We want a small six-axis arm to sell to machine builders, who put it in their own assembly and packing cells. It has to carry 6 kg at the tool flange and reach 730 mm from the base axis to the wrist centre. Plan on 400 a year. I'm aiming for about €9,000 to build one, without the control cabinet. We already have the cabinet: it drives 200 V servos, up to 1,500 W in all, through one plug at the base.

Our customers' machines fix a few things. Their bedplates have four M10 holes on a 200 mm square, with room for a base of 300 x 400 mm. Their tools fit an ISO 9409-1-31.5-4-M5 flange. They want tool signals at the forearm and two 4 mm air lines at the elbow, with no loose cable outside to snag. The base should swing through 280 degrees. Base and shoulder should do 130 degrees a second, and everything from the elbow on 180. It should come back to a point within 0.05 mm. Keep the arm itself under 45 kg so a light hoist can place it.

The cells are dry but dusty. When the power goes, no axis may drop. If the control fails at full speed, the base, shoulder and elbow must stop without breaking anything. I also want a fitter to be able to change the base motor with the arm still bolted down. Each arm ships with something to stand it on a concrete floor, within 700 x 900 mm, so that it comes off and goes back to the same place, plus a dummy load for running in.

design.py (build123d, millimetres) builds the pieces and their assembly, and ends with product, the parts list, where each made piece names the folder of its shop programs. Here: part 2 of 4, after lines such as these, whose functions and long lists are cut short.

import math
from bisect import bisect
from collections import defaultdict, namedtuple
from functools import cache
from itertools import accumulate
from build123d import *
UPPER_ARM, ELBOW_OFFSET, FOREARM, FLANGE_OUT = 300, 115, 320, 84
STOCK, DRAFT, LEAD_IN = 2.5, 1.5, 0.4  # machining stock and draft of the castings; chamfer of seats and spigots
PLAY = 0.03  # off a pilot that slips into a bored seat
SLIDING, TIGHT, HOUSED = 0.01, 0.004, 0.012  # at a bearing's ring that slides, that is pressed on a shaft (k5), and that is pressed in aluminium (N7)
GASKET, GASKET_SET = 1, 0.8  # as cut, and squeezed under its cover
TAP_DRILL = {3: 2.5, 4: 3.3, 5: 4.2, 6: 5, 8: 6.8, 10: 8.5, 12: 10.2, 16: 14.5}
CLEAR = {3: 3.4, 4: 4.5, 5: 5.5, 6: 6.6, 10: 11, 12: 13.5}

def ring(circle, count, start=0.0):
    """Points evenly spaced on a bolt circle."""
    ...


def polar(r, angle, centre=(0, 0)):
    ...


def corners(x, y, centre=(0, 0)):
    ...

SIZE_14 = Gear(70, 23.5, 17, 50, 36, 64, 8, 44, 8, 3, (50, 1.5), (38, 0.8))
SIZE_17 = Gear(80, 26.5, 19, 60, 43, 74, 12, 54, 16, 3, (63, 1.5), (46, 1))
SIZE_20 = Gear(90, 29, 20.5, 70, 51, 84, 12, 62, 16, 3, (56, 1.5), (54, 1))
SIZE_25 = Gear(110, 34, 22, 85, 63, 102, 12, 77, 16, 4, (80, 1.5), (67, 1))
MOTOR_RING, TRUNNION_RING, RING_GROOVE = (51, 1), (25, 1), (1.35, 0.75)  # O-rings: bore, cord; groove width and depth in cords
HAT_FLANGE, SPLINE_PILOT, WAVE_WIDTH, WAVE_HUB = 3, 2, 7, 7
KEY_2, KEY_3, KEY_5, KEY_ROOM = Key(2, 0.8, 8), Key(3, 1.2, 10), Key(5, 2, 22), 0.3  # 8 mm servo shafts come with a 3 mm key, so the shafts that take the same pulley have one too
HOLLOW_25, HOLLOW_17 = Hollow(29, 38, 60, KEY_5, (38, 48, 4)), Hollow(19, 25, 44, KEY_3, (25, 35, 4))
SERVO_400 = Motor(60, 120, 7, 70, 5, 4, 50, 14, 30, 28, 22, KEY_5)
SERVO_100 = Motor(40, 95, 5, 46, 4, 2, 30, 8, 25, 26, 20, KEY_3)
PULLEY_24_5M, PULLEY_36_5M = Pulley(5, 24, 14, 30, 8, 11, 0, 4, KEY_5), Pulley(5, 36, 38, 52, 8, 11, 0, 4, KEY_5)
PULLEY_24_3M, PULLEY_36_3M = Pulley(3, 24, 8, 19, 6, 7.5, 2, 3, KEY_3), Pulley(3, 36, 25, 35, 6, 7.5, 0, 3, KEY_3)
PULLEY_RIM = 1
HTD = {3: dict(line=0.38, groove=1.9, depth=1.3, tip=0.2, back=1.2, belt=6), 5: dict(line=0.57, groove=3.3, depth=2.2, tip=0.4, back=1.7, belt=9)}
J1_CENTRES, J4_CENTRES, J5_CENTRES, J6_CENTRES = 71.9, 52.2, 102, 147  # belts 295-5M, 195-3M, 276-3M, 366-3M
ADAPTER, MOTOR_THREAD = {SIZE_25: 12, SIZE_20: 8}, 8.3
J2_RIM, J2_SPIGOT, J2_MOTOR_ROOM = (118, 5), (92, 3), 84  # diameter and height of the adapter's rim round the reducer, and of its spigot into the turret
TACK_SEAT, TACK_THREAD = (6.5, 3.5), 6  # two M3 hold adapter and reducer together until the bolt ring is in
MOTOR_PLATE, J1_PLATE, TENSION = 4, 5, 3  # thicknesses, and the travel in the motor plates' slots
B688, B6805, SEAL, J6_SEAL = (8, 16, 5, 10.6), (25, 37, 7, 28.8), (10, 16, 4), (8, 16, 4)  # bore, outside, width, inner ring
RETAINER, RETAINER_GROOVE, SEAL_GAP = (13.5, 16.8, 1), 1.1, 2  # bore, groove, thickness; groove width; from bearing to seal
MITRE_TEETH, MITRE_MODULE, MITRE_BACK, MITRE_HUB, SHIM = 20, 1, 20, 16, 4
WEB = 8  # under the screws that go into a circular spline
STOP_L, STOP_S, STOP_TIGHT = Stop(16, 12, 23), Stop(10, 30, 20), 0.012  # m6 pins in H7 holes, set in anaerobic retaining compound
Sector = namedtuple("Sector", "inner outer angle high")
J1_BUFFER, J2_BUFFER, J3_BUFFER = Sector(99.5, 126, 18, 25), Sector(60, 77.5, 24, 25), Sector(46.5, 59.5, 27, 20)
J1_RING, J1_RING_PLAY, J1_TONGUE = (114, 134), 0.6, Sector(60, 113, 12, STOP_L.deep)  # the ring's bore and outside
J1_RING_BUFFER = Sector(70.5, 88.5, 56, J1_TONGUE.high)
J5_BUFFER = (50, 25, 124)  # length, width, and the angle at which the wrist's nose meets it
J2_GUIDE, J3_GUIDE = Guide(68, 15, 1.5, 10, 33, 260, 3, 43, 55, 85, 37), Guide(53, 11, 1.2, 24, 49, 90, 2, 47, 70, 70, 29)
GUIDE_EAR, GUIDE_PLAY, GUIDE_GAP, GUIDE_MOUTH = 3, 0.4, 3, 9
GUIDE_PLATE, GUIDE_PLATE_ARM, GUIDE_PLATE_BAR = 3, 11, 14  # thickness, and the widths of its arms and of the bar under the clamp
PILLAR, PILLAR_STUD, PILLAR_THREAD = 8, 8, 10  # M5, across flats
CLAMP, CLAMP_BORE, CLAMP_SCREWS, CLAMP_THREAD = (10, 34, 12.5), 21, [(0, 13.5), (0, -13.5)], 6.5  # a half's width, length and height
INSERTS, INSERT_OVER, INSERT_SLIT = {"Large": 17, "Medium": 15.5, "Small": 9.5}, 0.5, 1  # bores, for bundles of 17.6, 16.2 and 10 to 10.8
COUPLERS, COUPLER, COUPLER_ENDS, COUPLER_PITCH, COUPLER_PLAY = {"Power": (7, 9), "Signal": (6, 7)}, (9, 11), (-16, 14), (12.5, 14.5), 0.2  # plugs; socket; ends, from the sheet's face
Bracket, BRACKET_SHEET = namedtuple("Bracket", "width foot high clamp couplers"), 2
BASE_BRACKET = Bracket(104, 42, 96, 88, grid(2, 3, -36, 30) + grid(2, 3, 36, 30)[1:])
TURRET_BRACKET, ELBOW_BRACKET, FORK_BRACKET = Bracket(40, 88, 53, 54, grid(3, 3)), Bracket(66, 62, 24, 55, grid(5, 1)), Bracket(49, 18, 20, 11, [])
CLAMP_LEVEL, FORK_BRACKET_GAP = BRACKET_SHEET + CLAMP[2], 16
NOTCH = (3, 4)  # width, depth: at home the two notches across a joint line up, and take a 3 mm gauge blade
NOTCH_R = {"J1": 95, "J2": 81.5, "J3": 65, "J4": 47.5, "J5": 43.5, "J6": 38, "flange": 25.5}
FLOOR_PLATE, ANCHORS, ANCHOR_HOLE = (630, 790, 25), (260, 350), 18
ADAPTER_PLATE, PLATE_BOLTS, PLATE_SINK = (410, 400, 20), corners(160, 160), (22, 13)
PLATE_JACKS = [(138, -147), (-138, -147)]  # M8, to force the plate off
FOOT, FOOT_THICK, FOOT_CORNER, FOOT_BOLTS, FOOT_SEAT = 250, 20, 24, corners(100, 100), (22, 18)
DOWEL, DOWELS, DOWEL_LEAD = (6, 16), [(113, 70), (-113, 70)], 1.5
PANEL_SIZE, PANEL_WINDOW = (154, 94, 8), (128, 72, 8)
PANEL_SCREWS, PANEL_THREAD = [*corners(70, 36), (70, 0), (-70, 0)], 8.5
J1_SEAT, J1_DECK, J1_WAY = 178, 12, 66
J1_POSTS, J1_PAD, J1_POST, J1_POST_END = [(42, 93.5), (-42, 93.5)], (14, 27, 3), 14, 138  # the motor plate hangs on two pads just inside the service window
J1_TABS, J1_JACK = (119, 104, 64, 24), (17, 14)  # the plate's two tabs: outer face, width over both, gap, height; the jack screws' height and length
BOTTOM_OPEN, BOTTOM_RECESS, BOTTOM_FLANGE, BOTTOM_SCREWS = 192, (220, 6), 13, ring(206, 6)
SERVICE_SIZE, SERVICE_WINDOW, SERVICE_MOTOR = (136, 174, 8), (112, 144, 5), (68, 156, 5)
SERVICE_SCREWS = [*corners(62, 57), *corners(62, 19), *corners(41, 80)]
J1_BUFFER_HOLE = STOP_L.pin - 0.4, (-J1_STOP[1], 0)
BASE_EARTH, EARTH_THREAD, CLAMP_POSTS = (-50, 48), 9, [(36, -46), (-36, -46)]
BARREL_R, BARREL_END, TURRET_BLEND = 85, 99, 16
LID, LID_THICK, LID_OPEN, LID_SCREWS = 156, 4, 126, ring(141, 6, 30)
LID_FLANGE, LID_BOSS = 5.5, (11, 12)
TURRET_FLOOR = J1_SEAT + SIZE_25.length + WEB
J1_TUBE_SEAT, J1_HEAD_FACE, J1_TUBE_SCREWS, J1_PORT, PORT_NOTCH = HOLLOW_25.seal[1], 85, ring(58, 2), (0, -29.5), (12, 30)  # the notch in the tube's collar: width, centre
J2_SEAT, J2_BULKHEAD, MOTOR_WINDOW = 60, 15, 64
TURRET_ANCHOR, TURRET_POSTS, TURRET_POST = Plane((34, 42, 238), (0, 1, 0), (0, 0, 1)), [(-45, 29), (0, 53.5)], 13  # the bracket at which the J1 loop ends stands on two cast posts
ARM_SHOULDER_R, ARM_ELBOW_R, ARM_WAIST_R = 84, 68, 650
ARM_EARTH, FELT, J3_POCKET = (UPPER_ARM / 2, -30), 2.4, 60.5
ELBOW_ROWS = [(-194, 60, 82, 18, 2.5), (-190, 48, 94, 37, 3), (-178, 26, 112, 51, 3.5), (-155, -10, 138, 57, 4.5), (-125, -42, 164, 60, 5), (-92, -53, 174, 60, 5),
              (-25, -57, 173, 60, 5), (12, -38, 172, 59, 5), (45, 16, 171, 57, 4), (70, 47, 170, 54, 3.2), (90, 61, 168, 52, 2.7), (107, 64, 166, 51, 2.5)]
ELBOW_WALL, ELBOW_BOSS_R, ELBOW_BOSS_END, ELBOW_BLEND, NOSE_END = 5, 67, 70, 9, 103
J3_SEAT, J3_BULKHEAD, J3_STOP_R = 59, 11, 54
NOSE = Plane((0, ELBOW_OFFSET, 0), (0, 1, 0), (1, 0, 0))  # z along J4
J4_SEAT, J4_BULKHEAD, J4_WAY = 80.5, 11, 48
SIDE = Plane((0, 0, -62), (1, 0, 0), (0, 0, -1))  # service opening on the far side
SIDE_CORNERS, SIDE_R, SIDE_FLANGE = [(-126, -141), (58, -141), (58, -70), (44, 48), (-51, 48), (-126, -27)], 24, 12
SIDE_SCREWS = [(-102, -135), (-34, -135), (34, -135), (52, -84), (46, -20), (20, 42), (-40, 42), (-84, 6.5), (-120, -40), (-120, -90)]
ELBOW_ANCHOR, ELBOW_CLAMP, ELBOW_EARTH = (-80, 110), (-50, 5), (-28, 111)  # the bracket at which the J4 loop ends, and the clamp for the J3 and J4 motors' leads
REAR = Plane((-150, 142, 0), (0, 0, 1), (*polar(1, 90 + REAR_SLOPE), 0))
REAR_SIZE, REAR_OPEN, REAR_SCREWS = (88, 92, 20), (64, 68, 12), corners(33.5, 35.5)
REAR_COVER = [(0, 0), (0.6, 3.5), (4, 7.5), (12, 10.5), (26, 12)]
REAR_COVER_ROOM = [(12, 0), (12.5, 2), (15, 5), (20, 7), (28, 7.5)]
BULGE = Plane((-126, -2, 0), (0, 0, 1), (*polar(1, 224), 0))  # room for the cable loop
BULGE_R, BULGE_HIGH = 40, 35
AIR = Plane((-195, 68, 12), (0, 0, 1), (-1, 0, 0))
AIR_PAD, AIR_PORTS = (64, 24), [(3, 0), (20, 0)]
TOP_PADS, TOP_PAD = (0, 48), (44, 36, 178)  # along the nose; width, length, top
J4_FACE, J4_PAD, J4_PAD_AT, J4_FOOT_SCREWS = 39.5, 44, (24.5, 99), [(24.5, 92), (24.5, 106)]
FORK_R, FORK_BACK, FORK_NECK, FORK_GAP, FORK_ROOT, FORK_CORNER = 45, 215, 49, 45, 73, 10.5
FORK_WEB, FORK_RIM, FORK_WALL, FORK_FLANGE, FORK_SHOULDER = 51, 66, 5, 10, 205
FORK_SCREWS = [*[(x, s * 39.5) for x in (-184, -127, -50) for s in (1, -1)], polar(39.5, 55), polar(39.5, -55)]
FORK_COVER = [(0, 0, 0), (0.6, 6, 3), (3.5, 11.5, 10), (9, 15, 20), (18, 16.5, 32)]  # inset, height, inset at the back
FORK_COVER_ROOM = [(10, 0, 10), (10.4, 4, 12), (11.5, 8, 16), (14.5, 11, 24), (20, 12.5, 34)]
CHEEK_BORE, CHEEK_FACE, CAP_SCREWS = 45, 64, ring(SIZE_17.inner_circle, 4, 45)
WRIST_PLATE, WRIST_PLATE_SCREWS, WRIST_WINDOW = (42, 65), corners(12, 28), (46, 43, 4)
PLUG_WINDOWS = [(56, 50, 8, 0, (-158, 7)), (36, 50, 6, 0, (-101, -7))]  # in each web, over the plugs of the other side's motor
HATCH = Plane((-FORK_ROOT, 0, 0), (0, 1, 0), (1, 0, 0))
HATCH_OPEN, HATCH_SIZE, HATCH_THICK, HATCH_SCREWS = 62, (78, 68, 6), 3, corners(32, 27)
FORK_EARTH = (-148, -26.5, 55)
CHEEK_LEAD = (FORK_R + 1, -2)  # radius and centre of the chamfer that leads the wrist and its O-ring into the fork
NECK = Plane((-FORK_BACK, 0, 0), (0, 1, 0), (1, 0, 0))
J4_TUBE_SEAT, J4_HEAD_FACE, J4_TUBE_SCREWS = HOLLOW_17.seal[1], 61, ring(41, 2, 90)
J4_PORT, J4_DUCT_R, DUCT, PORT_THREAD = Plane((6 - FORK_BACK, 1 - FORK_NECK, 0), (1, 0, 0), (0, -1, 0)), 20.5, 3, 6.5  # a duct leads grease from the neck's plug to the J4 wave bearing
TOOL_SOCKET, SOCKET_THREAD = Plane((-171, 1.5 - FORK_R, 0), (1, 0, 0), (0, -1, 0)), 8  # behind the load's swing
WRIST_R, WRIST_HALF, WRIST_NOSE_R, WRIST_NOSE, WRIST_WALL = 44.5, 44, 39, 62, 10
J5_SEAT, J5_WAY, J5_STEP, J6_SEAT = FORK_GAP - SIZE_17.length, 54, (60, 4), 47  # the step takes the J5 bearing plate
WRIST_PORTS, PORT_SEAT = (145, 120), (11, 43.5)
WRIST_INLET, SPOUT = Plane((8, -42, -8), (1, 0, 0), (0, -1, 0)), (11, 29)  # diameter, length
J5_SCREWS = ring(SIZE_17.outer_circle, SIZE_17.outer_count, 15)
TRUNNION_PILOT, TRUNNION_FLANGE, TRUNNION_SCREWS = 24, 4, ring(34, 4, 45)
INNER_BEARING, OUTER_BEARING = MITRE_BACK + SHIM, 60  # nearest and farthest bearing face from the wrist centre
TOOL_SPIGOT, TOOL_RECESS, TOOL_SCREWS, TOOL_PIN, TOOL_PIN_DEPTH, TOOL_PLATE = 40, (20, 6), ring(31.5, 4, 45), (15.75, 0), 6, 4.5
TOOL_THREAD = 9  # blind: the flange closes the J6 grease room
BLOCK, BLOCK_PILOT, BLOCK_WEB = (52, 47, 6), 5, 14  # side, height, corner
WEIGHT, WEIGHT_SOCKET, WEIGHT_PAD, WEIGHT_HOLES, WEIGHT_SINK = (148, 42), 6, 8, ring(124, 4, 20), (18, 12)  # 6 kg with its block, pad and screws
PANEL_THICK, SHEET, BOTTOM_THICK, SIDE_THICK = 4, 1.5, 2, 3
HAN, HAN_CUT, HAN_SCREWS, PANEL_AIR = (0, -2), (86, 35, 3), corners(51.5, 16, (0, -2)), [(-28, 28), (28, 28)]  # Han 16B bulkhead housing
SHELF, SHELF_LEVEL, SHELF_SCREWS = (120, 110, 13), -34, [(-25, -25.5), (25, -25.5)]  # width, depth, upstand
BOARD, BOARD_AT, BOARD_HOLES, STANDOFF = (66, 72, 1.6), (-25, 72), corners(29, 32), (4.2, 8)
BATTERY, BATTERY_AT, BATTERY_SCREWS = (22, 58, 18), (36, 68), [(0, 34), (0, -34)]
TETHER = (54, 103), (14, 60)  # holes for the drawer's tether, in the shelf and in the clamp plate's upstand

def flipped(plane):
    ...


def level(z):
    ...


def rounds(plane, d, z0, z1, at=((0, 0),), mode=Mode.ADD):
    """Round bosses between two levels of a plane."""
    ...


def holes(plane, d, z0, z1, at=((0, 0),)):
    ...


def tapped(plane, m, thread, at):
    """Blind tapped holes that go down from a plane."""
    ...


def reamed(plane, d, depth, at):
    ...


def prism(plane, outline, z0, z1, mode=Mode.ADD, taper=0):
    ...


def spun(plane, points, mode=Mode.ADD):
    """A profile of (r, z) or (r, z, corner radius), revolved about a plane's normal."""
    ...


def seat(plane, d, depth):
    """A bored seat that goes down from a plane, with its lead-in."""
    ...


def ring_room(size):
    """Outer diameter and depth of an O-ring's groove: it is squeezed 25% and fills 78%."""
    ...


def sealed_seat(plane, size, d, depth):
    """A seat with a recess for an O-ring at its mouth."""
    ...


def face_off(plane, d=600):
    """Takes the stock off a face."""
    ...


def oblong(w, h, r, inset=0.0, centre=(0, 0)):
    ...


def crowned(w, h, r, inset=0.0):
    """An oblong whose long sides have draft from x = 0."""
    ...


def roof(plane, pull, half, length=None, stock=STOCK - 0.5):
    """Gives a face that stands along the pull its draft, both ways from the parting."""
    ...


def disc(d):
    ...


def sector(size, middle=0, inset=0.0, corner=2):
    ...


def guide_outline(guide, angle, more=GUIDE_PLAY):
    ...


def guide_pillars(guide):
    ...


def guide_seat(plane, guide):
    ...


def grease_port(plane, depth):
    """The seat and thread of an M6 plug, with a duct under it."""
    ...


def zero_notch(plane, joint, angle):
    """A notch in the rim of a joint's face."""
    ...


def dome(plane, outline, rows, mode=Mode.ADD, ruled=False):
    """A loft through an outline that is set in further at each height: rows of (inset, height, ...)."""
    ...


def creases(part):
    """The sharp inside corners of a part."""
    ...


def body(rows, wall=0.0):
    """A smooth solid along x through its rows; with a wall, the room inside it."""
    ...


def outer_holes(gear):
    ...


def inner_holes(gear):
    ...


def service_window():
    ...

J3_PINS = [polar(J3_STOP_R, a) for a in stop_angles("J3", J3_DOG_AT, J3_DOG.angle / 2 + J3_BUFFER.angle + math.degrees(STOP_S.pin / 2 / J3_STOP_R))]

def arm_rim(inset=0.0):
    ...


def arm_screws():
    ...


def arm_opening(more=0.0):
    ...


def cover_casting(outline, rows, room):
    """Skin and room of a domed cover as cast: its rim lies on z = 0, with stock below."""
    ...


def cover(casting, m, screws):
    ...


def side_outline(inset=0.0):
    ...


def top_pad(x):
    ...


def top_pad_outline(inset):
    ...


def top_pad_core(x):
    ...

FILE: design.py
@cache
def elbow_skin():
    with BuildPart() as near:
        add(body(ELBOW_ROWS))
        spun(Plane.XY.rotated((0, 0, -45)), [(0, 0), (ELBOW_BOSS_R + 1, 0), (ELBOW_BOSS_R - 1, ELBOW_BOSS_END + STOCK), (0, ELBOW_BOSS_END + STOCK)])
        split(bisect_by=Plane.XY)
        fillet(creases(near), ELBOW_BLEND)
    with BuildPart() as skin:
        add(body(ELBOW_ROWS))
        split(bisect_by=Plane.XY, keep=Keep.BOTTOM)
        spun(Plane.XY.rotated((0, 0, 120)), [(0, -54), (ELBOW_BOSS_R - 1, -54, 20), (ELBOW_BOSS_R + 1, 0), (0, 0)])
        add(near.part)
        prism(SIDE, side_outline(-2), SIDE.origin.Z, STOCK, taper=DRAFT)
        prism(REAR, crowned(*REAR_SIZE), -24, 2 * STOCK)
        spun(BULGE, [(0, 0), (BULGE_R + 1, 0), (BULGE_R, BULGE_HIGH - 4, 16), (0, BULGE_HIGH)])
        prism(AIR, crowned(*AIR_PAD, 10), -20, 2 * STOCK)
        for face, half in ((REAR, 50), (AIR, 46), (NOSE.offset(NOSE_END), 56)):
            roof(face, Axis.Z, half)
        for x in TOP_PADS:
            dome(top_pad(x), top_pad_outline, [(-4, -11), (2, 1)])
            roof(top_pad(x), Axis.Z, TOP_PAD[0] / 2, stock=0)
    return skin.part


def elbow_posts():
    """Under the screws of the elbow's two clamps."""
    return [(x + across, y) for x, y in (ELBOW_CLAMP, (ELBOW_ANCHOR[0], ELBOW_ANCHOR[1] - ELBOW_BRACKET.clamp)) for _, across in CLAMP_SCREWS]


@cache
def elbow_room():
    inside, end, nose = J3_SEAT - J3_BULKHEAD, ELBOW_BOSS_END + STOCK, ELBOW_ROWS[-1][0]
    with BuildPart() as room:
        add(body(ELBOW_ROWS[2:-1], ELBOW_WALL))
        rounds(NOSE, 300, J4_SEAT - J4_BULKHEAD, nose, mode=Mode.SUBTRACT)
        rounds(Plane.XY, 2 * ELBOW_BOSS_R - 2, inside, end, mode=Mode.SUBTRACT)
        spun(Plane.XY.rotated((0, 0, 120)), [(0, -48), (ELBOW_BOSS_R - 6, -48, 15), (ELBOW_BOSS_R - 5, 0), (ELBOW_BOSS_R - 6, inside), (0, inside)])
        prism(SIDE, side_outline(), -7, 0, Mode.SUBTRACT)
        rounds(Plane.XY, 20, ELBOW_BOSS_END - STOP_S.deep - 6, end, J3_PINS, Mode.SUBTRACT)
        prism(REAR, oblong(*REAR_SIZE, inset=1), -7, 0, Mode.SUBTRACT)
        for face, at in ((SIDE, SIDE_SCREWS), (REAR, REAR_SCREWS)):
            rounds(face, LID_BOSS[0], -LID_BOSS[1], 0, at, Mode.SUBTRACT)
        prism(Plane.XY, oblong(18, 34, 5, centre=J4_PAD_AT), J4_PAD - STOCK, 60, Mode.SUBTRACT)
        rounds(Plane.XY, 11, J4_PAD - STOCK, 60, [*elbow_posts(), ELBOW_EARTH], Mode.SUBTRACT)
        prism(SIDE, side_outline(SIDE_FLANGE), -22, STOCK)
        dome(AIR, lambda inset: oblong(86, 60, 24, inset, (-12, 0)), [(0, -20), (7, -11)], ruled=True)  # cores out the rear tip
        add([top_pad_core(x) for x in TOP_PADS])
        prism(REAR, oblong(*REAR_OPEN), -26, 2 * STOCK)
        spun(BULGE, [(0, 0), (BULGE_R - ELBOW_WALL, 0), (BULGE_R - ELBOW_WALL, BULGE_HIGH - 4 - ELBOW_WALL, 11), (0, BULGE_HIGH - ELBOW_WALL)])
        prism(Plane.XY, oblong(MOTOR_WINDOW, MOTOR_WINDOW, 6), inside, end)
        rounds(Plane.XY, SIZE_20.d - 2 * STOCK, J3_SEAT + STOCK, end)
        rounds(NOSE, J4_WAY, J4_SEAT - J4_BULKHEAD, nose)
        rounds(NOSE, SIZE_17.d - 2 * STOCK, J4_SEAT + STOCK, nose)
    return room.part


def make_elbow_housing():
    with BuildPart() as housing:
        add(elbow_skin())
        add(elbow_room(), mode=Mode.SUBTRACT)
        for face, d in ((level(ELBOW_BOSS_END), 150), (NOSE.offset(NOSE_END), 150), (SIDE, 400), (REAR, 130), (AIR, 80), (flipped(Plane((*J4_PAD_AT, J4_PAD))), 40)):
            face_off(face, d)
        seat(level(ELBOW_BOSS_END), SIZE_20.d, ELBOW_BOSS_END - J3_SEAT)
        tapped(level(J3_SEAT), 3, 7.5, outer_holes(SIZE_20))
        reamed(level(ELBOW_BOSS_END), STOP_S.pin, STOP_S.deep, J3_PINS)
        guide_seat(Plane.XY, J3_GUIDE)
        zero_notch(level(ELBOW_BOSS_END), "J3", 0)
        zero_notch(NOSE.offset(NOSE_END), "J4", 0)
        holes(level(J4_PAD), 14, -2 * STOCK, 0, [*elbow_posts(), ELBOW_EARTH])
        for at, m in ((elbow_posts(), 3), ([ELBOW_EARTH], 4)):
            tapped(flipped(level(J4_PAD)), m, EARTH_THREAD, [(x, -y) for x, y in at])
        seat(NOSE.offset(NOSE_END), SIZE_17.d, NOSE_END - J4_SEAT)
        tapped(NOSE.offset(J4_SEAT), 3, 7, outer_holes(SIZE_17))
        tapped(SIDE, 4, 8, SIDE_SCREWS)
        tapped(REAR, 4, 8.5, REAR_SCREWS)
        tapped(flipped(level(J4_PAD)), 4, 8.5, [(x, -y) for x, y in J4_FOOT_SCREWS])
        holes(AIR, 10, -10, 0, AIR_PORTS)
        holes(AIR, TAP_DRILL[10], -30, -10, AIR_PORTS)
    return housing.part


def rear_outline(inset):
    return oblong(*REAR_SIZE, inset)


def rear_cover_casting():
    return cover_casting(rear_outline, REAR_COVER, REAR_COVER_ROOM)


def make_elbow_rear_cover():
    return cover(rear_cover_casting(), 4, REAR_SCREWS)


def fork_outline(inset=0.0, back=None):
    r, x = FORK_R - inset, (inset if back is None else back) - FORK_SHOULDER
    with BuildSketch() as outline:
        with BuildLine():
            Polyline((0, r), (x, r), (x, -r), (0, -r))
            ThreePointArc((0, -r), (r, 0), (0, r))
        make_face()
        fillet(outline.vertices().group_by(Axis.X)[0], 0.4 * r)
    return outline.sketch


@cache
def forearm_skin():
    with BuildPart() as skin:
        prism(Plane.XY, fork_outline(back=-1), -FORK_RIM - 2 * STOCK, FORK_RIM + 2 * STOCK)
        roof(flipped(NECK.offset(FORK_BACK - FORK_SHOULDER)), Axis.Y, FORK_R, 2 * FORK_RIM, 0)
        spun(NECK, [(0, -2 * STOCK), (FORK_NECK, -2 * STOCK), (FORK_NECK, 14, 10), (FORK_R - 4, 40), (0, 40)])
        roof(flipped(NECK), Axis.Y, FORK_NECK + 1)
        for (web, _), side in zip(motor_bays(), (1, -1)):
            roof(web.offset(FORK_RIM - FORK_WEB), Axis.Y, FORK_R + 1, FORK_BACK)
            prism(Plane.XZ, oblong(2 * FORK_ROOT, 2 * FORK_GAP, FORK_CORNER, STOCK + 0.5), 0, side * (FORK_R + 5), Mode.SUBTRACT, taper=-DRAFT)
    return skin.part


def motor_bays():
    """The face and the place of the J5 motor's plate, and of the J6 motor's on the other side."""
    return (level(FORK_WEB), -J5_CENTRES), (flipped(level(-FORK_WEB)), -J6_CENTRES)


@cache
def forearm_room():
    back, front = FORK_SHOULDER - FORK_WALL, FORK_ROOT + 5.5
    with BuildPart() as room:
        with Locations((-(back + front) / 2, 0, 0)):
            Box(back - front, 2 * (FORK_R - FORK_WALL), 2 * FORK_GAP + 1)
        fillet(room.edges().filter_by(Axis.Z).group_by(Axis.X)[0], 14)
        fillet(room.edges().filter_by(Axis.Z).group_by(Axis.X)[-1], 5)
        fillet(room.edges().filter_by(Axis.Z, reverse=True), 4)
        rounds(TOOL_SOCKET, 28, -SOCKET_THREAD, 0, mode=Mode.SUBTRACT)
        for (web, x), window in zip(motor_bays(), PLUG_WINDOWS):
            prism(web, oblong(*window), -12, 2)
            prism(web, fork_outline(FORK_FLANGE), 2, FORK_RIM + 2 * STOCK - FORK_WEB)
            prism(web, oblong(*WRIST_WINDOW, centre=(x, 0)), -12, 2)
        rounds(NECK, J4_TUBE_SEAT - 2 * STOCK, -2 * STOCK, 20)
        rounds(NECK, 2 * (FORK_R - FORK_WALL) - 4, SPLINE_PILOT + WEB + 2, 20)
        rounds(HATCH, HATCH_OPEN, -12, 2 * STOCK)
        rounds(Plane.XY, 11, FORK_WEB, FORK_EARTH[2] + STOCK, [FORK_EARTH[:2]], Mode.SUBTRACT)
    return room.part


def make_forearm():
    with BuildPart() as fork:
        add(forearm_skin())
        add(forearm_room(), mode=Mode.SUBTRACT)
        prism(Plane.XZ, oblong(2 * FORK_ROOT, 2 * FORK_GAP, FORK_CORNER), -60, 60, Mode.SUBTRACT)
        for web, x in motor_bays():
            rim = web.offset(FORK_RIM - FORK_WEB)
            face_off(rim)
            tapped(rim, 3, 6.5, FORK_SCREWS)
            face_off(web, CHEEK_FACE)
            seat(web, CHEEK_BORE, FORK_WEB - FORK_GAP)
            prism(web, oblong(WRIST_PLATE[0] + 2 * TENSION, WRIST_PLATE[1] + 2, 4.5, centre=(x, 0)), 0, 3, Mode.SUBTRACT)
            holes(web, 3, -7, 0, [(x + u, v) for u, v in WRIST_PLATE_SCREWS])
        sealed_seat(level(FORK_WEB), SIZE_17.face_ring, CHEEK_BORE, FORK_WEB - FORK_GAP)
        spun(level(FORK_GAP), [(0, 0), (CHEEK_BORE / 2 + LEAD_IN, 0), (CHEEK_BORE / 2 - 1, 1 + LEAD_IN), (0, 1 + LEAD_IN)], Mode.SUBTRACT)
        r, x = CHEEK_LEAD
        with BuildSketch(Plane((x, 0, FORK_GAP), (0, -1, 0), (-1, 0, 0))):
            Polygon((r, 0), (r + 2, 0), (r + 2, 2), align=None)
        revolve(axis=Axis((x, 0, 0), (0, 0, 1)), revolution_arc=180, mode=Mode.SUBTRACT)
        with BuildSketch(Plane.XZ.offset(NOTCH_R["J5"] - NOTCH[0] / 2)):
            with Locations((0, -FORK_GAP)):
                SlotOverall(2 * NOTCH[1], NOTCH[0], rotation=90)
        extrude(amount=NOTCH[1], mode=Mode.SUBTRACT)
        face_off(Plane(FORK_EARTH), 14)
        holes(Plane(FORK_EARTH), 4, -12, 0)
        holes(Plane.XY, CLEAR[3], FORK_GAP, FORK_WEB, inner_holes(SIZE_17))
        holes(Plane.XY, 3, -FORK_WEB, -FORK_GAP, CAP_SCREWS)
        face_off(flipped(NECK))
        seat(flipped(NECK), SIZE_17.spline, SPLINE_PILOT)
        zero_notch(flipped(NECK), "J4", 0)
        seat(flipped(NECK.offset(SPLINE_PILOT)), J4_TUBE_SEAT, WEB)
        grease_port(J4_PORT, -J4_PORT.origin.Y - J4_DUCT_R)
        holes(NECK, DUCT + 0.5, 0, WEB, [(-J4_DUCT_R, 0)])
        holes(NECK.offset(SPLINE_PILOT + WEB), J4_HEAD_FACE, 0, 4)
        holes(NECK, CLEAR[3], 0, SPLINE_PILOT + WEB, inner_holes(SIZE_17))
        holes(NECK, 3, 0, SPLINE_PILOT + WEB, J4_TUBE_SCREWS)
        holes(HATCH, 3, -8, 0, HATCH_SCREWS)
        face_off(TOOL_SOCKET, 22)
        holes(TOOL_SOCKET, 16, -SOCKET_THREAD, 0)
    return fork.part


def fork_cover_casting():
    return cover_casting(fork_outline, FORK_COVER, FORK_COVER_ROOM)


def make_fork_cover():
    return cover(fork_cover_casting(), 3, FORK_SCREWS)


TOOL_AXIS = Plane((0, 0, 0), (0, 1, 0), (1, 0, 0))  # z along J6


def wrist_faces():
    """Toward the J5 reducer, the trunnion and the tool."""
    return level(WRIST_HALF), flipped(level(-WRIST_HALF)), TOOL_AXIS.offset(WRIST_NOSE)


def wrist_ports():
    return [Plane((*polar(PORT_SEAT[1], angle), 0), (0, 0, 1), (*polar(1, angle), 0)) for angle in WRIST_PORTS]


@cache
def wrist_skin():
    end = WRIST_HALF + STOCK + 1
    with BuildPart() as barrel:
        spun(Plane.XY.rotated((0, 0, 180)), [(0, -end), (WRIST_R, -end, 5), (WRIST_R, end, 5), (0, end)])
    with BuildPart() as nose:
        spun(TOOL_AXIS, [(0, 0), (WRIST_NOSE_R, 0), (WRIST_NOSE_R, WRIST_NOSE + 2 * STOCK), (0, WRIST_NOSE + 2 * STOCK)])
    with BuildPart() as skin:
        add([barrel.part, nose.part])
        fillet(creases(skin), 2.5)
        for face in wrist_faces():
            roof(face, Axis.Y, WRIST_R + 1)
    return skin.part


@cache
def wrist_room():
    r, end, floor = WRIST_R - 6, WRIST_HALF + 2 * STOCK, WRIST_WALL - WRIST_HALF
    with BuildPart() as room:
        spun(Plane.XY.rotated((0, 0, 180)), [(0, -end), (TRUNNION_PILOT / 2 - STOCK, -end), (TRUNNION_PILOT / 2 - STOCK, floor), (r, floor, 4), (r, J5_SEAT - 11, 3), (J5_WAY / 2, J5_SEAT - 11),
                                             (J5_WAY / 2, J5_SEAT + STOCK), (SIZE_17.d / 2 - STOCK, J5_SEAT + STOCK), (SIZE_17.d / 2 - STOCK, end), (0, end)])
        rounds(TOOL_AXIS, 26, INNER_BEARING - 2, WRIST_R, mode=Mode.SUBTRACT)  # boss for the J6 input bearings
        rounds(WRIST_INLET, SPOUT[0], -SPOUT[1], 0, mode=Mode.SUBTRACT)
        rounds(TOOL_AXIS, SIZE_14.d - 2 * STOCK, J6_SEAT + STOCK, WRIST_NOSE + 2 * STOCK)
    return room.part


def make_wrist_body():
    with BuildPart() as wrist:
        add(wrist_skin())
        add(wrist_room(), mode=Mode.SUBTRACT)
        near, far, front = wrist_faces()
        for face in (near, far, front):
            face_off(face)
        seat(near, SIZE_17.d, WRIST_HALF - J5_SEAT)
        seat(level(J5_SEAT), *J5_STEP)
        tapped(level(J5_SEAT), 3, 7, J5_SCREWS)
        sealed_seat(far, TRUNNION_RING, TRUNNION_PILOT, WRIST_WALL + 1)
        tapped(far, 3, 6.8, TRUNNION_SCREWS)
        seat(front, SIZE_14.d, WRIST_NOSE - J6_SEAT)
        tapped(TOOL_AXIS.offset(J6_SEAT), 3, 5.8, outer_holes(SIZE_14))
        seat(TOOL_AXIS.offset(J6_SEAT), BEARING_BORE, J6_SEAT - INNER_BEARING)
        retainer_groove(TOOL_AXIS, J6_RETAINER)
        holes(TOOL_AXIS, BEARING_LIP, INNER_BEARING - 3, INNER_BEARING)
        for port in wrist_ports():
            face_off(port, PORT_SEAT[0])
            holes(port, 6, -8, 0)
        grease_port(WRIST_INLET, SPOUT[1])
        zero_notch(far, "J5", 90)
        zero_notch(front, "J6", 0)
    return wrist.part

# ================================================================ turned pieces: [first z, (diameter, next z), ...], outside and inside
def outline_of(steps, sign=1, edge=0.3):
    """The (r, z) line of a stepped outside (sign 1) or bore (sign -1), with its free edges broken."""
    start, (d, _) = steps[0], steps[1]
    points = [(d / 2 - sign * edge, start), (d / 2, start + edge)]
    for (a, z), (b, _) in zip(steps[1:], steps[2:]):
        if abs(a - b) < 4 * edge:
            points += [(a / 2, z - edge), (b / 2, z)] if sign * (b - a) > 0 else [(a / 2, z), (b / 2, z + edge)]
        elif sign * (b - a) > 0:
            points += [(a / 2, z), (b / 2 - sign * edge, z), (b / 2, z + edge)]
        else:
            points += [(a / 2, z - edge), (a / 2 - sign * edge, z), (b / 2, z)]
    d, end = steps[-1]
    return points + [(d / 2, end - edge), (d / 2 - sign * edge, end)]


def turned(outside, inside=None):
    bore = outline_of(inside, -1) if inside else [(0, outside[0]), (0, outside[-1][1])]
    spun(Plane.XY, outline_of(outside) + bore[::-1])


def key_block(d, key, z0, z1, mode=Mode.ADD):
    """Toward +x: the key that a bought shaft comes with, or the keyway through a hub."""
    out, side = (key.out, key.side - PLAY) if mode is Mode.ADD else (key.out + KEY_ROOM, key.side)
    with Locations((0, 0, z0)):
        Box(d / 2 + out, side, z1 - z0, align=(Align.MIN, Align.CENTER, Align.MIN), mode=mode)


def key_floor(d, key, z):
    """The floor of a key's seat in a shaft."""
    return Plane((d / 2 + key.out - key.side, 0, z), (0, 0, 1), (1, 0, 0))


def key_outline(key):
    with BuildSketch() as outline:
        SlotOverall(key.length, key.side)
    return outline.sketch


def radial(z):
    return Plane((0, 0, z), (0, 1, 0), (1, 0, 0))


def adapter_steps(gear):
    """At J2 the motor's pilot and the reducer's are bored in one chucking; at J3 adapter and reducer share one bored seat."""
    thick, motor = ADAPTER[gear], [ring_room(MOTOR_RING), (SERVO_400.pilot, ADAPTER[gear])]
    if gear is SIZE_20:
        return [0, (gear.d - PLAY, thick)], [0, *motor]
    start, end = -J2_SPIGOT[1], thick + J2_RIM[1]
    return [start, (J2_SPIGOT[0] - PLAY, 0), (J2_RIM[0], end)], [start, (J2_MOTOR_ROOM, 0), *motor, (gear.d, end)]


def tack_holes(gear):
    return ring(gear.outer_circle, 2, 15)


def motor_holes(motor, start=45):
    return ring(motor.circle, motor.holes, start)


def adapter(gear):
    with BuildPart() as flange:
        turned(*adapter_steps(gear))
        holes(Plane.XY, CLEAR[gear.m], 0, ADAPTER[gear], outer_holes(gear))
        holes(Plane.XY, CLEAR[3], 0, ADAPTER[gear], tack_holes(gear))
        holes(Plane.XY, TACK_SEAT[0], 0, TACK_SEAT[1], tack_holes(gear))
        tapped(flipped(Plane.XY), SERVO_400.m, MOTOR_THREAD, motor_holes(SERVO_400))  # blind at J2; at J3 through, but outside the O-ring
    return flange.part


def make_j2_motor_adapter():
    return adapter(SIZE_25)


def make_j3_motor_adapter():
    return adapter(SIZE_20)


# The wrist's pieces measure z from the wrist centre.
# The 688s are pressed on their shafts and slide in their bores; the 6805 is pressed in its cap and slides on the trunnion.
CHEEK_FLANGE, BEARING_LIP, SHAFT_END = FORK_WEB + 4, 13.5, 76.5
JOURNAL, SLIP, BEARING_BORE = B688[0] + TIGHT, B688[0] - SLIDING, B688[1] + SLIDING
WAVE_END = SPLINE_PILOT + 0.5  # from the circular spline's face to the wave generator
J6_FACE = J6_SEAT + SIZE_14.length
J5_HUB, J6_HUB = FORK_GAP - WAVE_END - WAVE_WIDTH - WAVE_HUB, J6_FACE - WAVE_END - WAVE_WIDTH - WAVE_HUB
SUPPORT, SUPPORT_FLOAT = FORK_WEB + 1, 0.3  # inner face of the wrist's support bearing; the reducer alone locates the wrist endwise
J5_INNER, J6_OUTER = J5_SEAT - 0.5, INNER_BEARING + 12
J5_RETAINER, CROSS_RETAINER, J6_RETAINER = OUTER_BEARING - B688[2] - RETAINER_GROOVE, INNER_BEARING + B688[2], J6_OUTER + B688[2]
PLATE_RETAINER = J5_INNER + B688[2]
J5_PLATE_END = PLATE_RETAINER + 3
J5_PLATE = ([J5_SEAT - J5_STEP[1], (J5_STEP[0] + PLAY, J5_INNER), (22, J5_PLATE_END)],
            [J5_SEAT - J5_STEP[1], (BEARING_LIP, J5_INNER), (B688[1] - HOUSED, J5_PLATE_END)])
J5_HOUSING = [FORK_GAP - SPLINE_PILOT + 0.2, (CHEEK_BORE - PLAY, FORK_WEB), (62, CHEEK_FLANGE), (26, OUTER_BEARING + 1.5)], [FORK_GAP - SPLINE_PILOT + 0.2, (BEARING_BORE, OUTER_BEARING), (BEARING_LIP, OUTER_BEARING + 1.5)]
TRUNNION = [INNER_BEARING - 2, (TRUNNION_PILOT - PLAY, WRIST_HALF), (42, WRIST_HALF + TRUNNION_FLANGE), (28, SUPPORT), (B6805[0] - SLIDING, OUTER_BEARING)], [INNER_BEARING - 2, (BEARING_LIP, INNER_BEARING), (BEARING_BORE, OUTER_BEARING)]
BEARING_CAP = [FORK_WEB - 2, (CHEEK_BORE - PLAY, FORK_WEB), (62, CHEEK_FLANGE), (46, OUTER_BEARING + 1)], [FORK_WEB - 2, (41, SUPPORT), (B6805[1] - HOUSED, SUPPORT + B6805[2] + SUPPORT_FLOAT), (33, OUTER_BEARING + 1)]
J5_SHAFT = [J5_INNER - 1, (SLIP, FORK_GAP - WAVE_END), (SEAL[0], OUTER_BEARING - B688[2]), (JOURNAL, OUTER_BEARING), (SLIP, SHAFT_END)]
CROSS_SHAFT = [8, (SLIP, INNER_BEARING), (JOURNAL, INNER_BEARING + B688[2]), (SEAL[0], OUTER_BEARING - B688[2]), (JOURNAL, OUTER_BEARING), (SLIP, SHAFT_END)]
J6_SHAFT = [8, (SLIP, INNER_BEARING), (JOURNAL, INNER_BEARING + B688[2]), (SEAL[0], J6_OUTER), (JOURNAL, J6_RETAINER), (SLIP, J6_HUB), (6 - SLIDING, J6_FACE - WAVE_END)]
PULLEY_KEY, GEAR_KEY = (8, KEY_3, SHAFT_END - 6), (8, KEY_2, MITRE_BACK - 5)  # shaft, key, middle
J5_KEYS, CROSS_KEYS, J6_KEYS = [(8, KEY_3, J5_HUB + 6), PULLEY_KEY], [GEAR_KEY, PULLEY_KEY], [GEAR_KEY, (6, KEY_2, J6_HUB + 5.5)]
SPACER = [MITRE_BACK, (10.5, INNER_BEARING)], [MITRE_BACK, (8.1, INNER_BEARING)]
TOOL_FLANGE = [J6_FACE - 1.5, (SIZE_14.cup + 2 - PLAY, J6_FACE), (52, J6_FACE + TOOL_PLATE), (TOOL_SPIGOT - PLAY, FLANGE_OUT)]
COLLAR, COLLAR_SPACER, COLLAR_HOLE = 4, (3.2, 5), 5.2  # steel spacers in the acetal collars take the screws' load
J4_COLLAR = SPLINE_PILOT + WEB + COLLAR
J1_TUBE = [J1_SEAT - 36, (HOLLOW_25.bore - 2, TURRET_FLOOR - 2.5), (J1_TUBE_SEAT - 0.2, TURRET_FLOOR), (68, TURRET_FLOOR + COLLAR)], [J1_SEAT - 36, (23, TURRET_FLOOR + COLLAR)]
J4_TUBE = [-57, (HOLLOW_17.bore - 1.4, SPLINE_PILOT + WEB - 2.5), (J4_TUBE_SEAT - 0.2, SPLINE_PILOT + WEB), (48, J4_COLLAR)], [-57, (14, J4_COLLAR)]


def retainer_groove(plane, z):
    holes(plane, RETAINER[1], z, z + RETAINER_GROOVE)


def flanged(steps, screws, retainer=None, hole=CLEAR[3]):
    with BuildPart() as piece:
        turned(*steps)
        holes(Plane.XY, hole, steps[0][0], steps[0][-1][1], screws)
        if retainer:
            retainer_groove(Plane.XY, retainer)
    return piece.part


def make_j5_bearing_housing():
    return flanged(J5_HOUSING, inner_holes(SIZE_17), J5_RETAINER)


def make_wrist_trunnion():
    return flanged(TRUNNION, TRUNNION_SCREWS, CROSS_RETAINER)


def make_wrist_bearing_cap():
    return flanged(BEARING_CAP, CAP_SCREWS)


def port_notch():
    width, centre = PORT_NOTCH
    with BuildSketch() as outline:
        SlotCenterPoint((0, -centre - width / 2), (0, -centre), width)
    return outline.sketch


def make_j1_cable_tube():
    with BuildPart() as tube:
        add(flanged(J1_TUBE, J1_TUBE_SCREWS, hole=COLLAR_HOLE))
        prism(level(TURRET_FLOOR), port_notch(), 0, COLLAR, Mode.SUBTRACT)
    return tube.part


def make_j4_cable_tube():
    return flanged(J4_TUBE, J4_TUBE_SCREWS, hole=COLLAR_HOLE)


def shaft(steps, keys):
    with BuildPart() as piece:
        turned(steps)
        for d, key, z in keys:
            prism(key_floor(d, key, z), key_outline(key), 0, key.side, Mode.SUBTRACT)
    return piece.part


def make_j5_input_shaft():
    return shaft(J5_SHAFT, J5_KEYS)


def make_j6_cross_shaft():
    return shaft(CROSS_SHAFT, CROSS_KEYS)


def make_j6_input_shaft():
    return shaft(J6_SHAFT, J6_KEYS)


def make_gear_spacer():
    with BuildPart() as spacer:
        turned(*SPACER)
    return spacer.part


def make_j5_bearing_plate():
    """With its sealed bearing it also parts the J5 reducer from the mitre gears' grease."""
    with BuildPart() as plate:
        turned(*J5_PLATE)
        retainer_groove(Plane.XY, PLATE_RETAINER)
    return plate.part


def make_tool_flange():
    with BuildPart() as flange:
        turned(TOOL_FLANGE)
        face = level(FLANGE_OUT)
        seat(face, *TOOL_RECESS)
        tapped(face, 5, TOOL_THREAD, TOOL_SCREWS)
        reamed(face, 5, TOOL_PIN_DEPTH, [TOOL_PIN])
        holes(Plane.XY, CLEAR[3], J6_FACE, FLANGE_OUT, inner_holes(SIZE_14))
        zero_notch(level(J6_FACE + TOOL_PLATE + 1), "flange", 0)
        holes(Plane.XY, 6, J6_FACE + TOOL_PLATE, FLANGE_OUT, inner_holes(SIZE_14))
    return flange.part


def tip_diameter(pulley):
    return round(pulley.teeth * pulley.pitch / math.pi - 2 * HTD[pulley.pitch]["line"], 2)


def pulley_steps(pulley):
    rim, d = pulley.hub_length + PULLEY_RIM, tip_diameter(pulley)
    outside = [0, (pulley.hub, pulley.hub_length), (round(d + pulley.pitch), rim), (d, rim + pulley.width)]
    outside += [(10.5, rim + pulley.width + pulley.nose)] * bool(pulley.nose)  # bears on a bearing's inner ring
    return outside, [0, (pulley.bore, outside[-1][1])]


def groove_points(pulley):
    """Half of an HTD groove on the x axis: where the tip's round begins, its centre, and the centre of the groove's bottom."""
    form, r = HTD[pulley.pitch], tip_diameter(pulley) / 2 + 0.02
    side = form["groove"] / 2 + form["tip"]
    centre = Vector(math.sqrt((r - form["tip"]) ** 2 - side ** 2), side)
    return centre.normalized() * r, centre, Vector(r - form["depth"] + form["groove"] / 2, 0)


def groove_outline(pulley):
    (tip, centre, bottom), half = groove_points(pulley), HTD[pulley.pitch]["groove"] / 2
    with BuildSketch() as outline:
        with BuildLine():
            for side in (1, -1):
                flank = Line((bottom.X, side * half), (centre.X, side * half))
                TangentArc(flank @ 1, (tip.X, side * tip.Y), tangent=(1, 0))
                Line((tip.X, side * tip.Y), (tip.X + 1, 0))
            ThreePointArc((bottom.X, half), (bottom.X - half, 0), (bottom.X, -half))
        make_face()
    return outline.sketch


def toothed_pulley(pulley):
    groove, rim = groove_outline(pulley), pulley.hub_length + PULLEY_RIM
    with BuildPart() as wheel:
        turned(*pulley_steps(pulley))
        with BuildSketch(level(rim)):
            with PolarLocations(0, pulley.teeth):
                add(groove)
        extrude(amount=pulley.width, mode=Mode.SUBTRACT)
        holes(radial(pulley.hub_length / 2), pulley.m, 0, pulley.hub)
        key_block(pulley.bore, pulley.key, 0, rim + pulley.width + pulley.nose, Mode.SUBTRACT)
    return wheel.part


def make_j1_motor_pulley():
    return toothed_pulley(PULLEY_24_5M)


def make_j1_input_pulley():
    return toothed_pulley(PULLEY_36_5M)


def make_j4_input_pulley():
    return toothed_pulley(PULLEY_36_3M)


def make_small_pulley():
    return toothed_pulley(PULLEY_24_3M)


# ================================================================ plates, lids, brackets and gaskets
def anchor_holes():
    x, y = ANCHORS
    return [*corners(x, y), (x, 0), (-x, 0), (0, y), (0, -y)]


def make_floor_plate():
    with BuildPart() as plate:
        prism(Plane.XY, oblong(*FLOOR_PLATE[:2], 8), 0, FLOOR_PLATE[2])
        holes(Plane.XY, ANCHOR_HOLE, 0, FLOOR_PLATE[2], anchor_holes())
        holes(Plane.XY, 12, 0, FLOOR_PLATE[2], PLATE_BOLTS)
    return plate.part


def make_adapter_plate():
    top = ADAPTER_PLATE[2]
    with BuildPart() as plate:
        prism(Plane.XY, oblong(*ADAPTER_PLATE[:2], 3), 0, top)
        holes(Plane.XY, CLEAR[12], 0, top, PLATE_BOLTS)
        holes(Plane.XY, PLATE_SINK[0], top - PLATE_SINK[1], top, PLATE_BOLTS)
        holes(Plane.XY, 10, 0, top, FOOT_BOLTS)
        holes(Plane.XY, 8, 0, top, PLATE_JACKS)
        reamed(level(top), DOWEL[0], DOWEL[1] / 2, DOWELS)
    return plate.part


def flat_piece(outline, thick, screws, d=CLEAR[4], window=None):
    with BuildPart() as piece:
        prism(Plane.XY, outline, 0, thick)
        if window:
            prism(Plane.XY, window, 0, thick, Mode.SUBTRACT)
        holes(Plane.XY, d, 0, thick, screws)
    return piece.part


def make_turret_lid():
    return flat_piece(disc(LID), LID_THICK, LID_SCREWS)


def make_bottom_cover():
    return flat_piece(disc(BOTTOM_RECESS[0] - 2), BOTTOM_THICK, BOTTOM_SCREWS)


def make_elbow_side_cover():
    return flat_piece(side_outline(), SIDE_THICK, SIDE_SCREWS)


def make_service_cover():
    return flat_piece(oblong(*SERVICE_SIZE), SIDE_THICK, SERVICE_SCREWS)


def make_service_gasket():
    return flat_piece(oblong(*SERVICE_SIZE), GASKET, SERVICE_SCREWS, window=service_window())


def make_fork_hatch():
    return flat_piece(oblong(*HATCH_SIZE), HATCH_THICK, HATCH_SCREWS, CLEAR[3])


def make_lid_gasket():
    return flat_piece(disc(LID), GASKET, LID_SCREWS, window=disc(LID_OPEN))


def make_bottom_gasket():
    return flat_piece(disc(BOTTOM_RECESS[0] - 2), GASKET, BOTTOM_SCREWS, window=disc(BOTTOM_OPEN))


def make_connector_gasket():
    return flat_piece(oblong(*PANEL_SIZE), GASKET, PANEL_SCREWS, window=oblong(*PANEL_WINDOW))


def make_upper_arm_gasket():
    return flat_piece(arm_rim(0.3), GASKET, arm_screws(), window=arm_opening())


def make_elbow_side_gasket():
    return flat_piece(side_outline(), GASKET, SIDE_SCREWS, window=side_outline(SIDE_FLANGE))


def make_elbow_rear_gasket():
    return flat_piece(oblong(*REAR_SIZE, 0.3), GASKET, REAR_SCREWS, window=oblong(*REAR_OPEN))


def make_fork_gasket():
    return flat_piece(fork_outline(0.3), GASKET, FORK_SCREWS, CLEAR[3], fork_outline(FORK_FLANGE))


def make_hatch_gasket():
    return flat_piece(oblong(*HATCH_SIZE), GASKET, HATCH_SCREWS, CLEAR[3], disc(HATCH_OPEN - 4))


def make_j1_dust_ring():
    """It runs on the J1 stop's steel ring, since the stop's opening breaks the base's rim."""
    return sleeve(J1_RING[0] + 4, J1_RING[1] - 4, FELT)


def make_j2_dust_ring():
    return sleeve(2 * BARREL_R - 13, 2 * ARM_SHOULDER_R - 4, FELT)


def make_j3_dust_ring():
    return sleeve(2 * ARM_ELBOW_R - 14, 2 * ARM_ELBOW_R - 6, FELT)


def make_j4_dust_ring():
    return sleeve(SIZE_17.d + 2, SIZE_17.d + 10, FELT)


def buffer(size, hole=None):
    with BuildPart() as block:
        prism(Plane.XY, sector(size), 0, size.high)
        if hole:
            holes(Plane.XY, hole[0], 0, size.high, [hole[1]])
    return block.part


def make_j1_buffer():
    return buffer(J1_BUFFER, J1_BUFFER_HOLE)


def make_j1_ring_buffer():
    return buffer(J1_RING_BUFFER)


def make_j1_stop_ring():
    """It lies in the base's top under the turret, and its tongue carries the stop pin over the rib."""
    pin = J1_BUFFER_HOLE[1]
    with BuildSketch() as outline:
        Circle(J1_RING[1] / 2)
        add(sector(J1_TONGUE))
        with Locations(pin):
            Circle(STOP_L.pin)
        fillet(outline.vertices().filter_by(lambda v: abs(v.Y) > 1), 2.5)
        Circle(J1_RING[0] / 2, mode=Mode.SUBTRACT)
    with BuildPart() as stop:
        prism(Plane.XY, outline.sketch, 0, J1_TONGUE.high)
        holes(Plane.XY, STOP_L.pin, 0, J1_TONGUE.high, [pin])
    return stop.part


def make_j2_buffer():
    return buffer(J2_BUFFER)


def make_j3_buffer():
    return buffer(J3_BUFFER)


def make_j5_buffer():
    """A wedge on the fork's hatch: the side of the wrist's nose lands flat on either flank."""
    (length, width, angle), back, front = J5_BUFFER, GASKET_SET + HATCH_THICK - FORK_ROOT, -WRIST_R - 5
    across, along = polar(1, 180 - angle)
    side = [(back, length / 2), (-(WRIST_NOSE_R + across * length / 2) / along, length / 2), (front, -(WRIST_NOSE_R + along * front) / across)]
    with BuildPart() as wedge:
        with BuildSketch():
            Polygon(*[(x, -y) for x, y in side], *side[::-1], align=None)
        extrude(amount=width)
    return wedge.part


def cable_guide(guide):
    """Its forked ears lie against the pillars, between the housing and the clamp's plate; the leads leave by a mouth toward the joint's axis."""
    end = guide.seat + guide.pillar
    with BuildPart() as tube:
        prism(Plane.XY, guide_outline(guide, guide.angle, 0), guide.start, end)
        for z in (guide.seat, end - GUIDE_EAR):
            prism(level(z), guide_outline(guide, (guide.angle + guide.pillars) / 2, 0), 0, GUIDE_EAR)
        holes(Plane.XY, PILLAR + 2, guide.seat, end, guide_pillars(guide))
        prism(Plane.XY, guide_outline(guide, guide.angle, -2 * guide.wall), guide.start, end, Mode.SUBTRACT)
        fillet(tube.faces().sort_by(Axis.Z)[0].inner_wires()[0].edges(), guide.wall - 0.3)
        mouth = Sector(guide.r - guide.width, guide.r, guide.angle + 6, GUIDE_MOUTH)
        prism(level(end), sector(mouth, guide.at), 0, -mouth.high, Mode.SUBTRACT)
    return tube.part


def guide_plate(guide):
    """A fork on the pillars, whose bar carries the clamp; the guide's middle lies toward +x."""
    (x, y), half = polar(guide.r, guide.pillars / 2), GUIDE_PLATE_ARM / 2
    back, front = (guide.clamp + k * GUIDE_PLATE_BAR / 2 for k in (-1, 1))
    side = [(back, y + half), (x + half, y + half), (x + half, y - half), (front, y - half)]
    with BuildPart() as plate:
        with BuildSketch() as outline:
            Polygon(*[(u, -v) for u, v in side], *side[::-1], align=None)
            fillet(outline.vertices(), half - 0.5)
        extrude(amount=GUIDE_PLATE)
        holes(Plane.XY, CLEAR[5], 0, GUIDE_PLATE, [(x, y), (x, -y)])
        holes(Plane.XY, 3, 0, GUIDE_PLATE, shifted(CLAMP_SCREWS, (guide.clamp, 0)))
    return plate.part


def make_j2_clamp_plate():
    return guide_plate(J2_GUIDE)


def make_j3_clamp_plate():
    return guide_plate(J3_GUIDE)


CLAMP_BACK = Plane((0, CLAMP[2], CLAMP[0] / 2), (0, 0, 1), (0, 1, 0))


def make_clamp_half():
    width, length, high = CLAMP
    with BuildPart() as half:
        with BuildSketch():
            Rectangle(length, high, align=(Align.CENTER, Align.MIN))
            Circle(CLAMP_BORE / 2, mode=Mode.SUBTRACT)
        extrude(amount=width)
        holes(CLAMP_BACK, CLEAR[3], -high, 0, CLAMP_SCREWS)
    return half.part


def clamp_insert(size):
    with BuildPart() as insert:
        add(sleeve(INSERTS[size], CLAMP_BORE + INSERT_OVER, CLAMP[0]))
        Box(CLAMP_BORE, INSERT_SLIT, CLAMP[0], align=(Align.MIN, Align.CENTER, Align.MIN), mode=Mode.SUBTRACT)
    return insert.part


def make_large_clamp_insert():
    return clamp_insert("Large")


def make_medium_clamp_insert():
    return clamp_insert("Medium")


def make_small_clamp_insert():
    return clamp_insert("Small")


def make_j2_cable_guide():
    return cable_guide(J2_GUIDE)


def make_j3_cable_guide():
    return cable_guide(J3_GUIDE)


def make_connector_plate():
    with BuildPart() as plate:
        add(flat_piece(oblong(*PANEL_SIZE), PANEL_THICK, PANEL_SCREWS, window=oblong(*HAN_CUT, centre=HAN)))
        for m, at in ((4, HAN_SCREWS), (3, SHELF_SCREWS), (10.6, PANEL_AIR)):
            holes(Plane.XY, m, 0, PANEL_THICK, at)
    return plate.part


def slots(plane, m, thick, at, angle=0):
    """Slots in which a motor is shifted to tighten its belt."""
    with BuildSketch(plane) as outline:
        with Locations(*at):
            SlotCenterToCenter(TENSION, CLEAR[m], rotation=angle)
    extrude(outline.sketch, thick, dir=plane.z_dir, mode=Mode.SUBTRACT)


def motor_seat(motor, thick, start=45, plane=Plane.XY):
    holes(plane, motor.pilot + 0.3, 0, thick)
    holes(plane, motor.m, 0, thick, motor_holes(motor, start))


J1_JACKS = [(x, J1_JACK[0]) for x, _ in J1_POSTS]


def make_j1_motor_plate():
    """A jack screw in each tab bears on the end of its pad and draws the motor toward the window."""
    face, width, gap, high = J1_TABS
    motor = face - J1_CENTRES
    with BuildPart() as plate:
        angle_section(J1_PLATE, motor + gap / 2, high, width, gap)
        chamfer(plate.edges().filter_by(Axis.Z).group_by(Axis.Y)[-1], (width - gap) / 2)
        motor_seat(SERVO_400, J1_PLATE, plane=Plane((0, motor, 0)))
        slots(Plane.XY, 5, J1_PLATE, [(x, face - y) for x, y in J1_POSTS], 90)
        holes(Plane.XZ, 4, -J1_PLATE, 0, J1_JACKS)
    return plate.part


def make_wrist_motor_plate():
    with BuildPart() as plate:
        prism(Plane.XY, oblong(*WRIST_PLATE, 4), 0, MOTOR_PLATE)
        motor_seat(SERVO_100, MOTOR_PLATE, -45)
        slots(Plane.XY, 3, MOTOR_PLATE, WRIST_PLATE_SCREWS)
    return plate.part


def angle_section(thick, leg, upstand, width, gap=0):
    """Sheet bent square at a radius of its thickness: the leg runs along +y, the upstand along +z, the outer corner is the x axis. A gap parts the upstand into two tabs."""
    with BuildSketch(Plane.YZ) as outline:
        Polygon((0, 0), (leg, 0), (leg, thick), (thick, thick), (thick, upstand), (0, upstand), align=None)
        fillet(outline.vertices().sort_by_distance((0, 0, 0))[0], 2 * thick)
        fillet(outline.vertices().sort_by_distance((thick, thick, 0))[0], thick)
    extrude(outline.sketch, width / 2, both=True)
    if gap:
        prism(Plane.XY, oblong(gap, 5.5 * thick, thick / 2), 0, upstand, Mode.SUBTRACT)


J4_MOTOR = ELBOW_OFFSET - J4_CENTRES
J4_BRACKET, J4_EAR = (42, 27, J4_PAD + 22), (-52, 9.5)  # width, foot, height; the corner of the ear that takes the screws
J4_SLOTS = [(J4_MOTOR - y, J4_FACE + MOTOR_PLATE - x) for x, y in J4_FOOT_SCREWS]


def make_j4_motor_bracket():
    width, foot, high = J4_BRACKET
    with BuildPart() as bracket:
        angle_section(MOTOR_PLATE, foot, high, width)
        with Locations(J4_EAR):
            Box(-J4_EAR[0], foot - J4_EAR[1], MOTOR_PLATE, align=Align.MIN)
        slots(Plane.XY, 4, MOTOR_PLATE, J4_SLOTS)
        face = Plane((0, 0, J4_PAD), (1, 0, 0), (0, -1, 0))
        holes(face, SERVO_100.pilot + 0.3, -MOTOR_PLATE, 0)
        holes(face, SERVO_100.m, -MOTOR_PLATE, 0, motor_holes(SERVO_100, -45))
    return bracket.part


def coupler_window():
    return oblong(*(side + COUPLER_PLAY for side in COUPLER), 0.5)


def clamp_holes(size):
    return [(across, size.clamp) for _, across in CLAMP_SCREWS]


def harness_bracket(size, in_foot=(), in_upstand=(), gap=0):
    """An angle with windows for its couplers; holes are (diameter, places)."""
    window = coupler_window()
    with BuildPart() as bracket:
        angle_section(BRACKET_SHEET, size.foot, size.high, size.width, gap)
        for at in size.couplers:
            prism(Plane.XZ, Pos(*at) * window, -BRACKET_SHEET, 0, Mode.SUBTRACT)
        for d, at in in_foot:
            holes(Plane.XY, d, 0, BRACKET_SHEET, at)
        for d, at in in_upstand:
            holes(Plane.XZ, d, -BRACKET_SHEET, 0, at)
    return bracket.part


BASE_ANCHOR = Plane((0, -CLAMP[2], J1_POST_END), (1, 0, 0), (0, 0, -1))
FORK_ANCHOR = Plane((J4_COLLAR - FORK_BACK, -CLAMP_LEVEL, 0), (0, 0, 1), (0, 1, 0))


def seen_from(plane, points):
    return [tuple(plane.to_local_coords(Vector(p)))[:2] for p in points]


def make_cable_bracket():
    return harness_bracket(ELBOW_BRACKET, [(CLEAR[3], clamp_holes(ELBOW_BRACKET))])


def make_forearm_cable_bracket():
    return harness_bracket(FORK_BRACKET, [(3, clamp_holes(FORK_BRACKET))], [(CLEAR[3], [(x, CLAMP_LEVEL) for _, x in J4_TUBE_SCREWS])], FORK_BRACKET_GAP)


def make_cable_clamp_plate():
    return harness_bracket(BASE_BRACKET, [(CLEAR[5], seen_from(BASE_ANCHOR, CLAMP_POSTS))], [(3, clamp_holes(BASE_BRACKET)), (CLEAR[3], [TETHER[1]])])


def shifted(points, by):
    return [(x + by[0], y + by[1]) for x, y in points]


def make_turret_cable_plate():
    return harness_bracket(TURRET_BRACKET, [(CLEAR[5], seen_from(TURRET_ANCHOR, TURRET_POSTS)), (3, clamp_holes(TURRET_BRACKET))])


def make_battery_shelf():
    width, depth, upstand = SHELF
    with BuildPart() as shelf:
        angle_section(SHEET, depth, upstand, width)
        holes(Plane.XZ, CLEAR[3], -SHEET, 0, shifted(SHELF_SCREWS, (0, -SHELF_LEVEL)))
        holes(Plane.XY, STANDOFF[0], 0, SHEET, shifted(BOARD_HOLES, BOARD_AT))
        holes(Plane.XY, CLEAR[3], 0, SHEET, [*shifted(BATTERY_SCREWS, BATTERY_AT), TETHER[0]])
    return shelf.part


def make_encoder_board():
    return flat_piece(oblong(*BOARD[:2], 2), BOARD[2], BOARD_HOLES, 3.2)


# ================================================================ the test load
def make_coupling_block():
    side, high, corner = BLOCK
    with BuildPart() as block:
        prism(Plane.XY, oblong(side, side, corner), 0, high)
        seat(flipped(Plane.XY), TOOL_SPIGOT, BLOCK_PILOT)
        holes(Plane.XY, CLEAR[5], 0, high, TOOL_SCREWS)
        holes(Plane.XY, 9.5, BLOCK_WEB, high, TOOL_SCREWS)
        tapped(level(high), 10, 20, [(0, 0)])
    return block.part


WEIGHT_STEPS = [0, WEIGHT], [0, (CLEAR[10], WEIGHT[1] - WEIGHT_SINK[1]), (WEIGHT_SINK[0], WEIGHT[1])]


def make_test_weight():
    with BuildPart() as weight:
        turned(*WEIGHT_STEPS)
        prism(Plane.XY, oblong(BLOCK[0] + 0.4, BLOCK[0] + 0.4, BLOCK[2]), 0, WEIGHT_SOCKET, Mode.SUBTRACT)
        holes(Plane.XY, 8, 0, 12, WEIGHT_HOLES)
    return weight.part


def make_weight_pad():
    return flat_piece(disc(WEIGHT[0]), WEIGHT_PAD, [(0, 0)], 24)


# ================================================================ bought parts
def hex_socket(across, top, depth):
    with BuildSketch(level(top)) as outline:
        RegularPolygon(across / 2, 6, major_radius=False)
    extrude(outline.sketch, -depth, mode=Mode.SUBTRACT)


def shank(m, length):
    return [(0, -length), (0.38 * m, -length), (m / 2, 0.12 * m - length), (m / 2, 0)]


def cap_screw(m, length):  # ISO 4762
    head, key = {3: (5.5, 2.5), 4: (7, 3), 5: (8.5, 4), 10: (16, 8), 12: (18, 10)}[m]
    with BuildPart() as screw:
        spun(Plane.XY, [*shank(m, length), (head / 2, 0), (head / 2, 0.9 * m), (0.45 * head, m), (0, m)])
        hex_socket(key, m, 0.55 * m)
    return screw.part


def button_screw(m, length):  # ISO 7380
    with BuildPart() as screw:
        spun(Plane.XY, [*shank(m, length), (0.95 * m, 0), (0.95 * m, 0.08 * m), (0.86 * m, 0.22 * m), (0.39 * m, 0.55 * m), (0, 0.55 * m)])
        hex_socket(m / 2 + 0.5, 0.55 * m, 0.35 * m)
    return screw.part


def set_screw(m, length):  # ISO 4026
    with BuildPart() as screw:
        spun(Plane.XY, [*shank(m, length), (0, 0)])
        hex_socket(m / 2, 0, m / 2)
    return screw.part
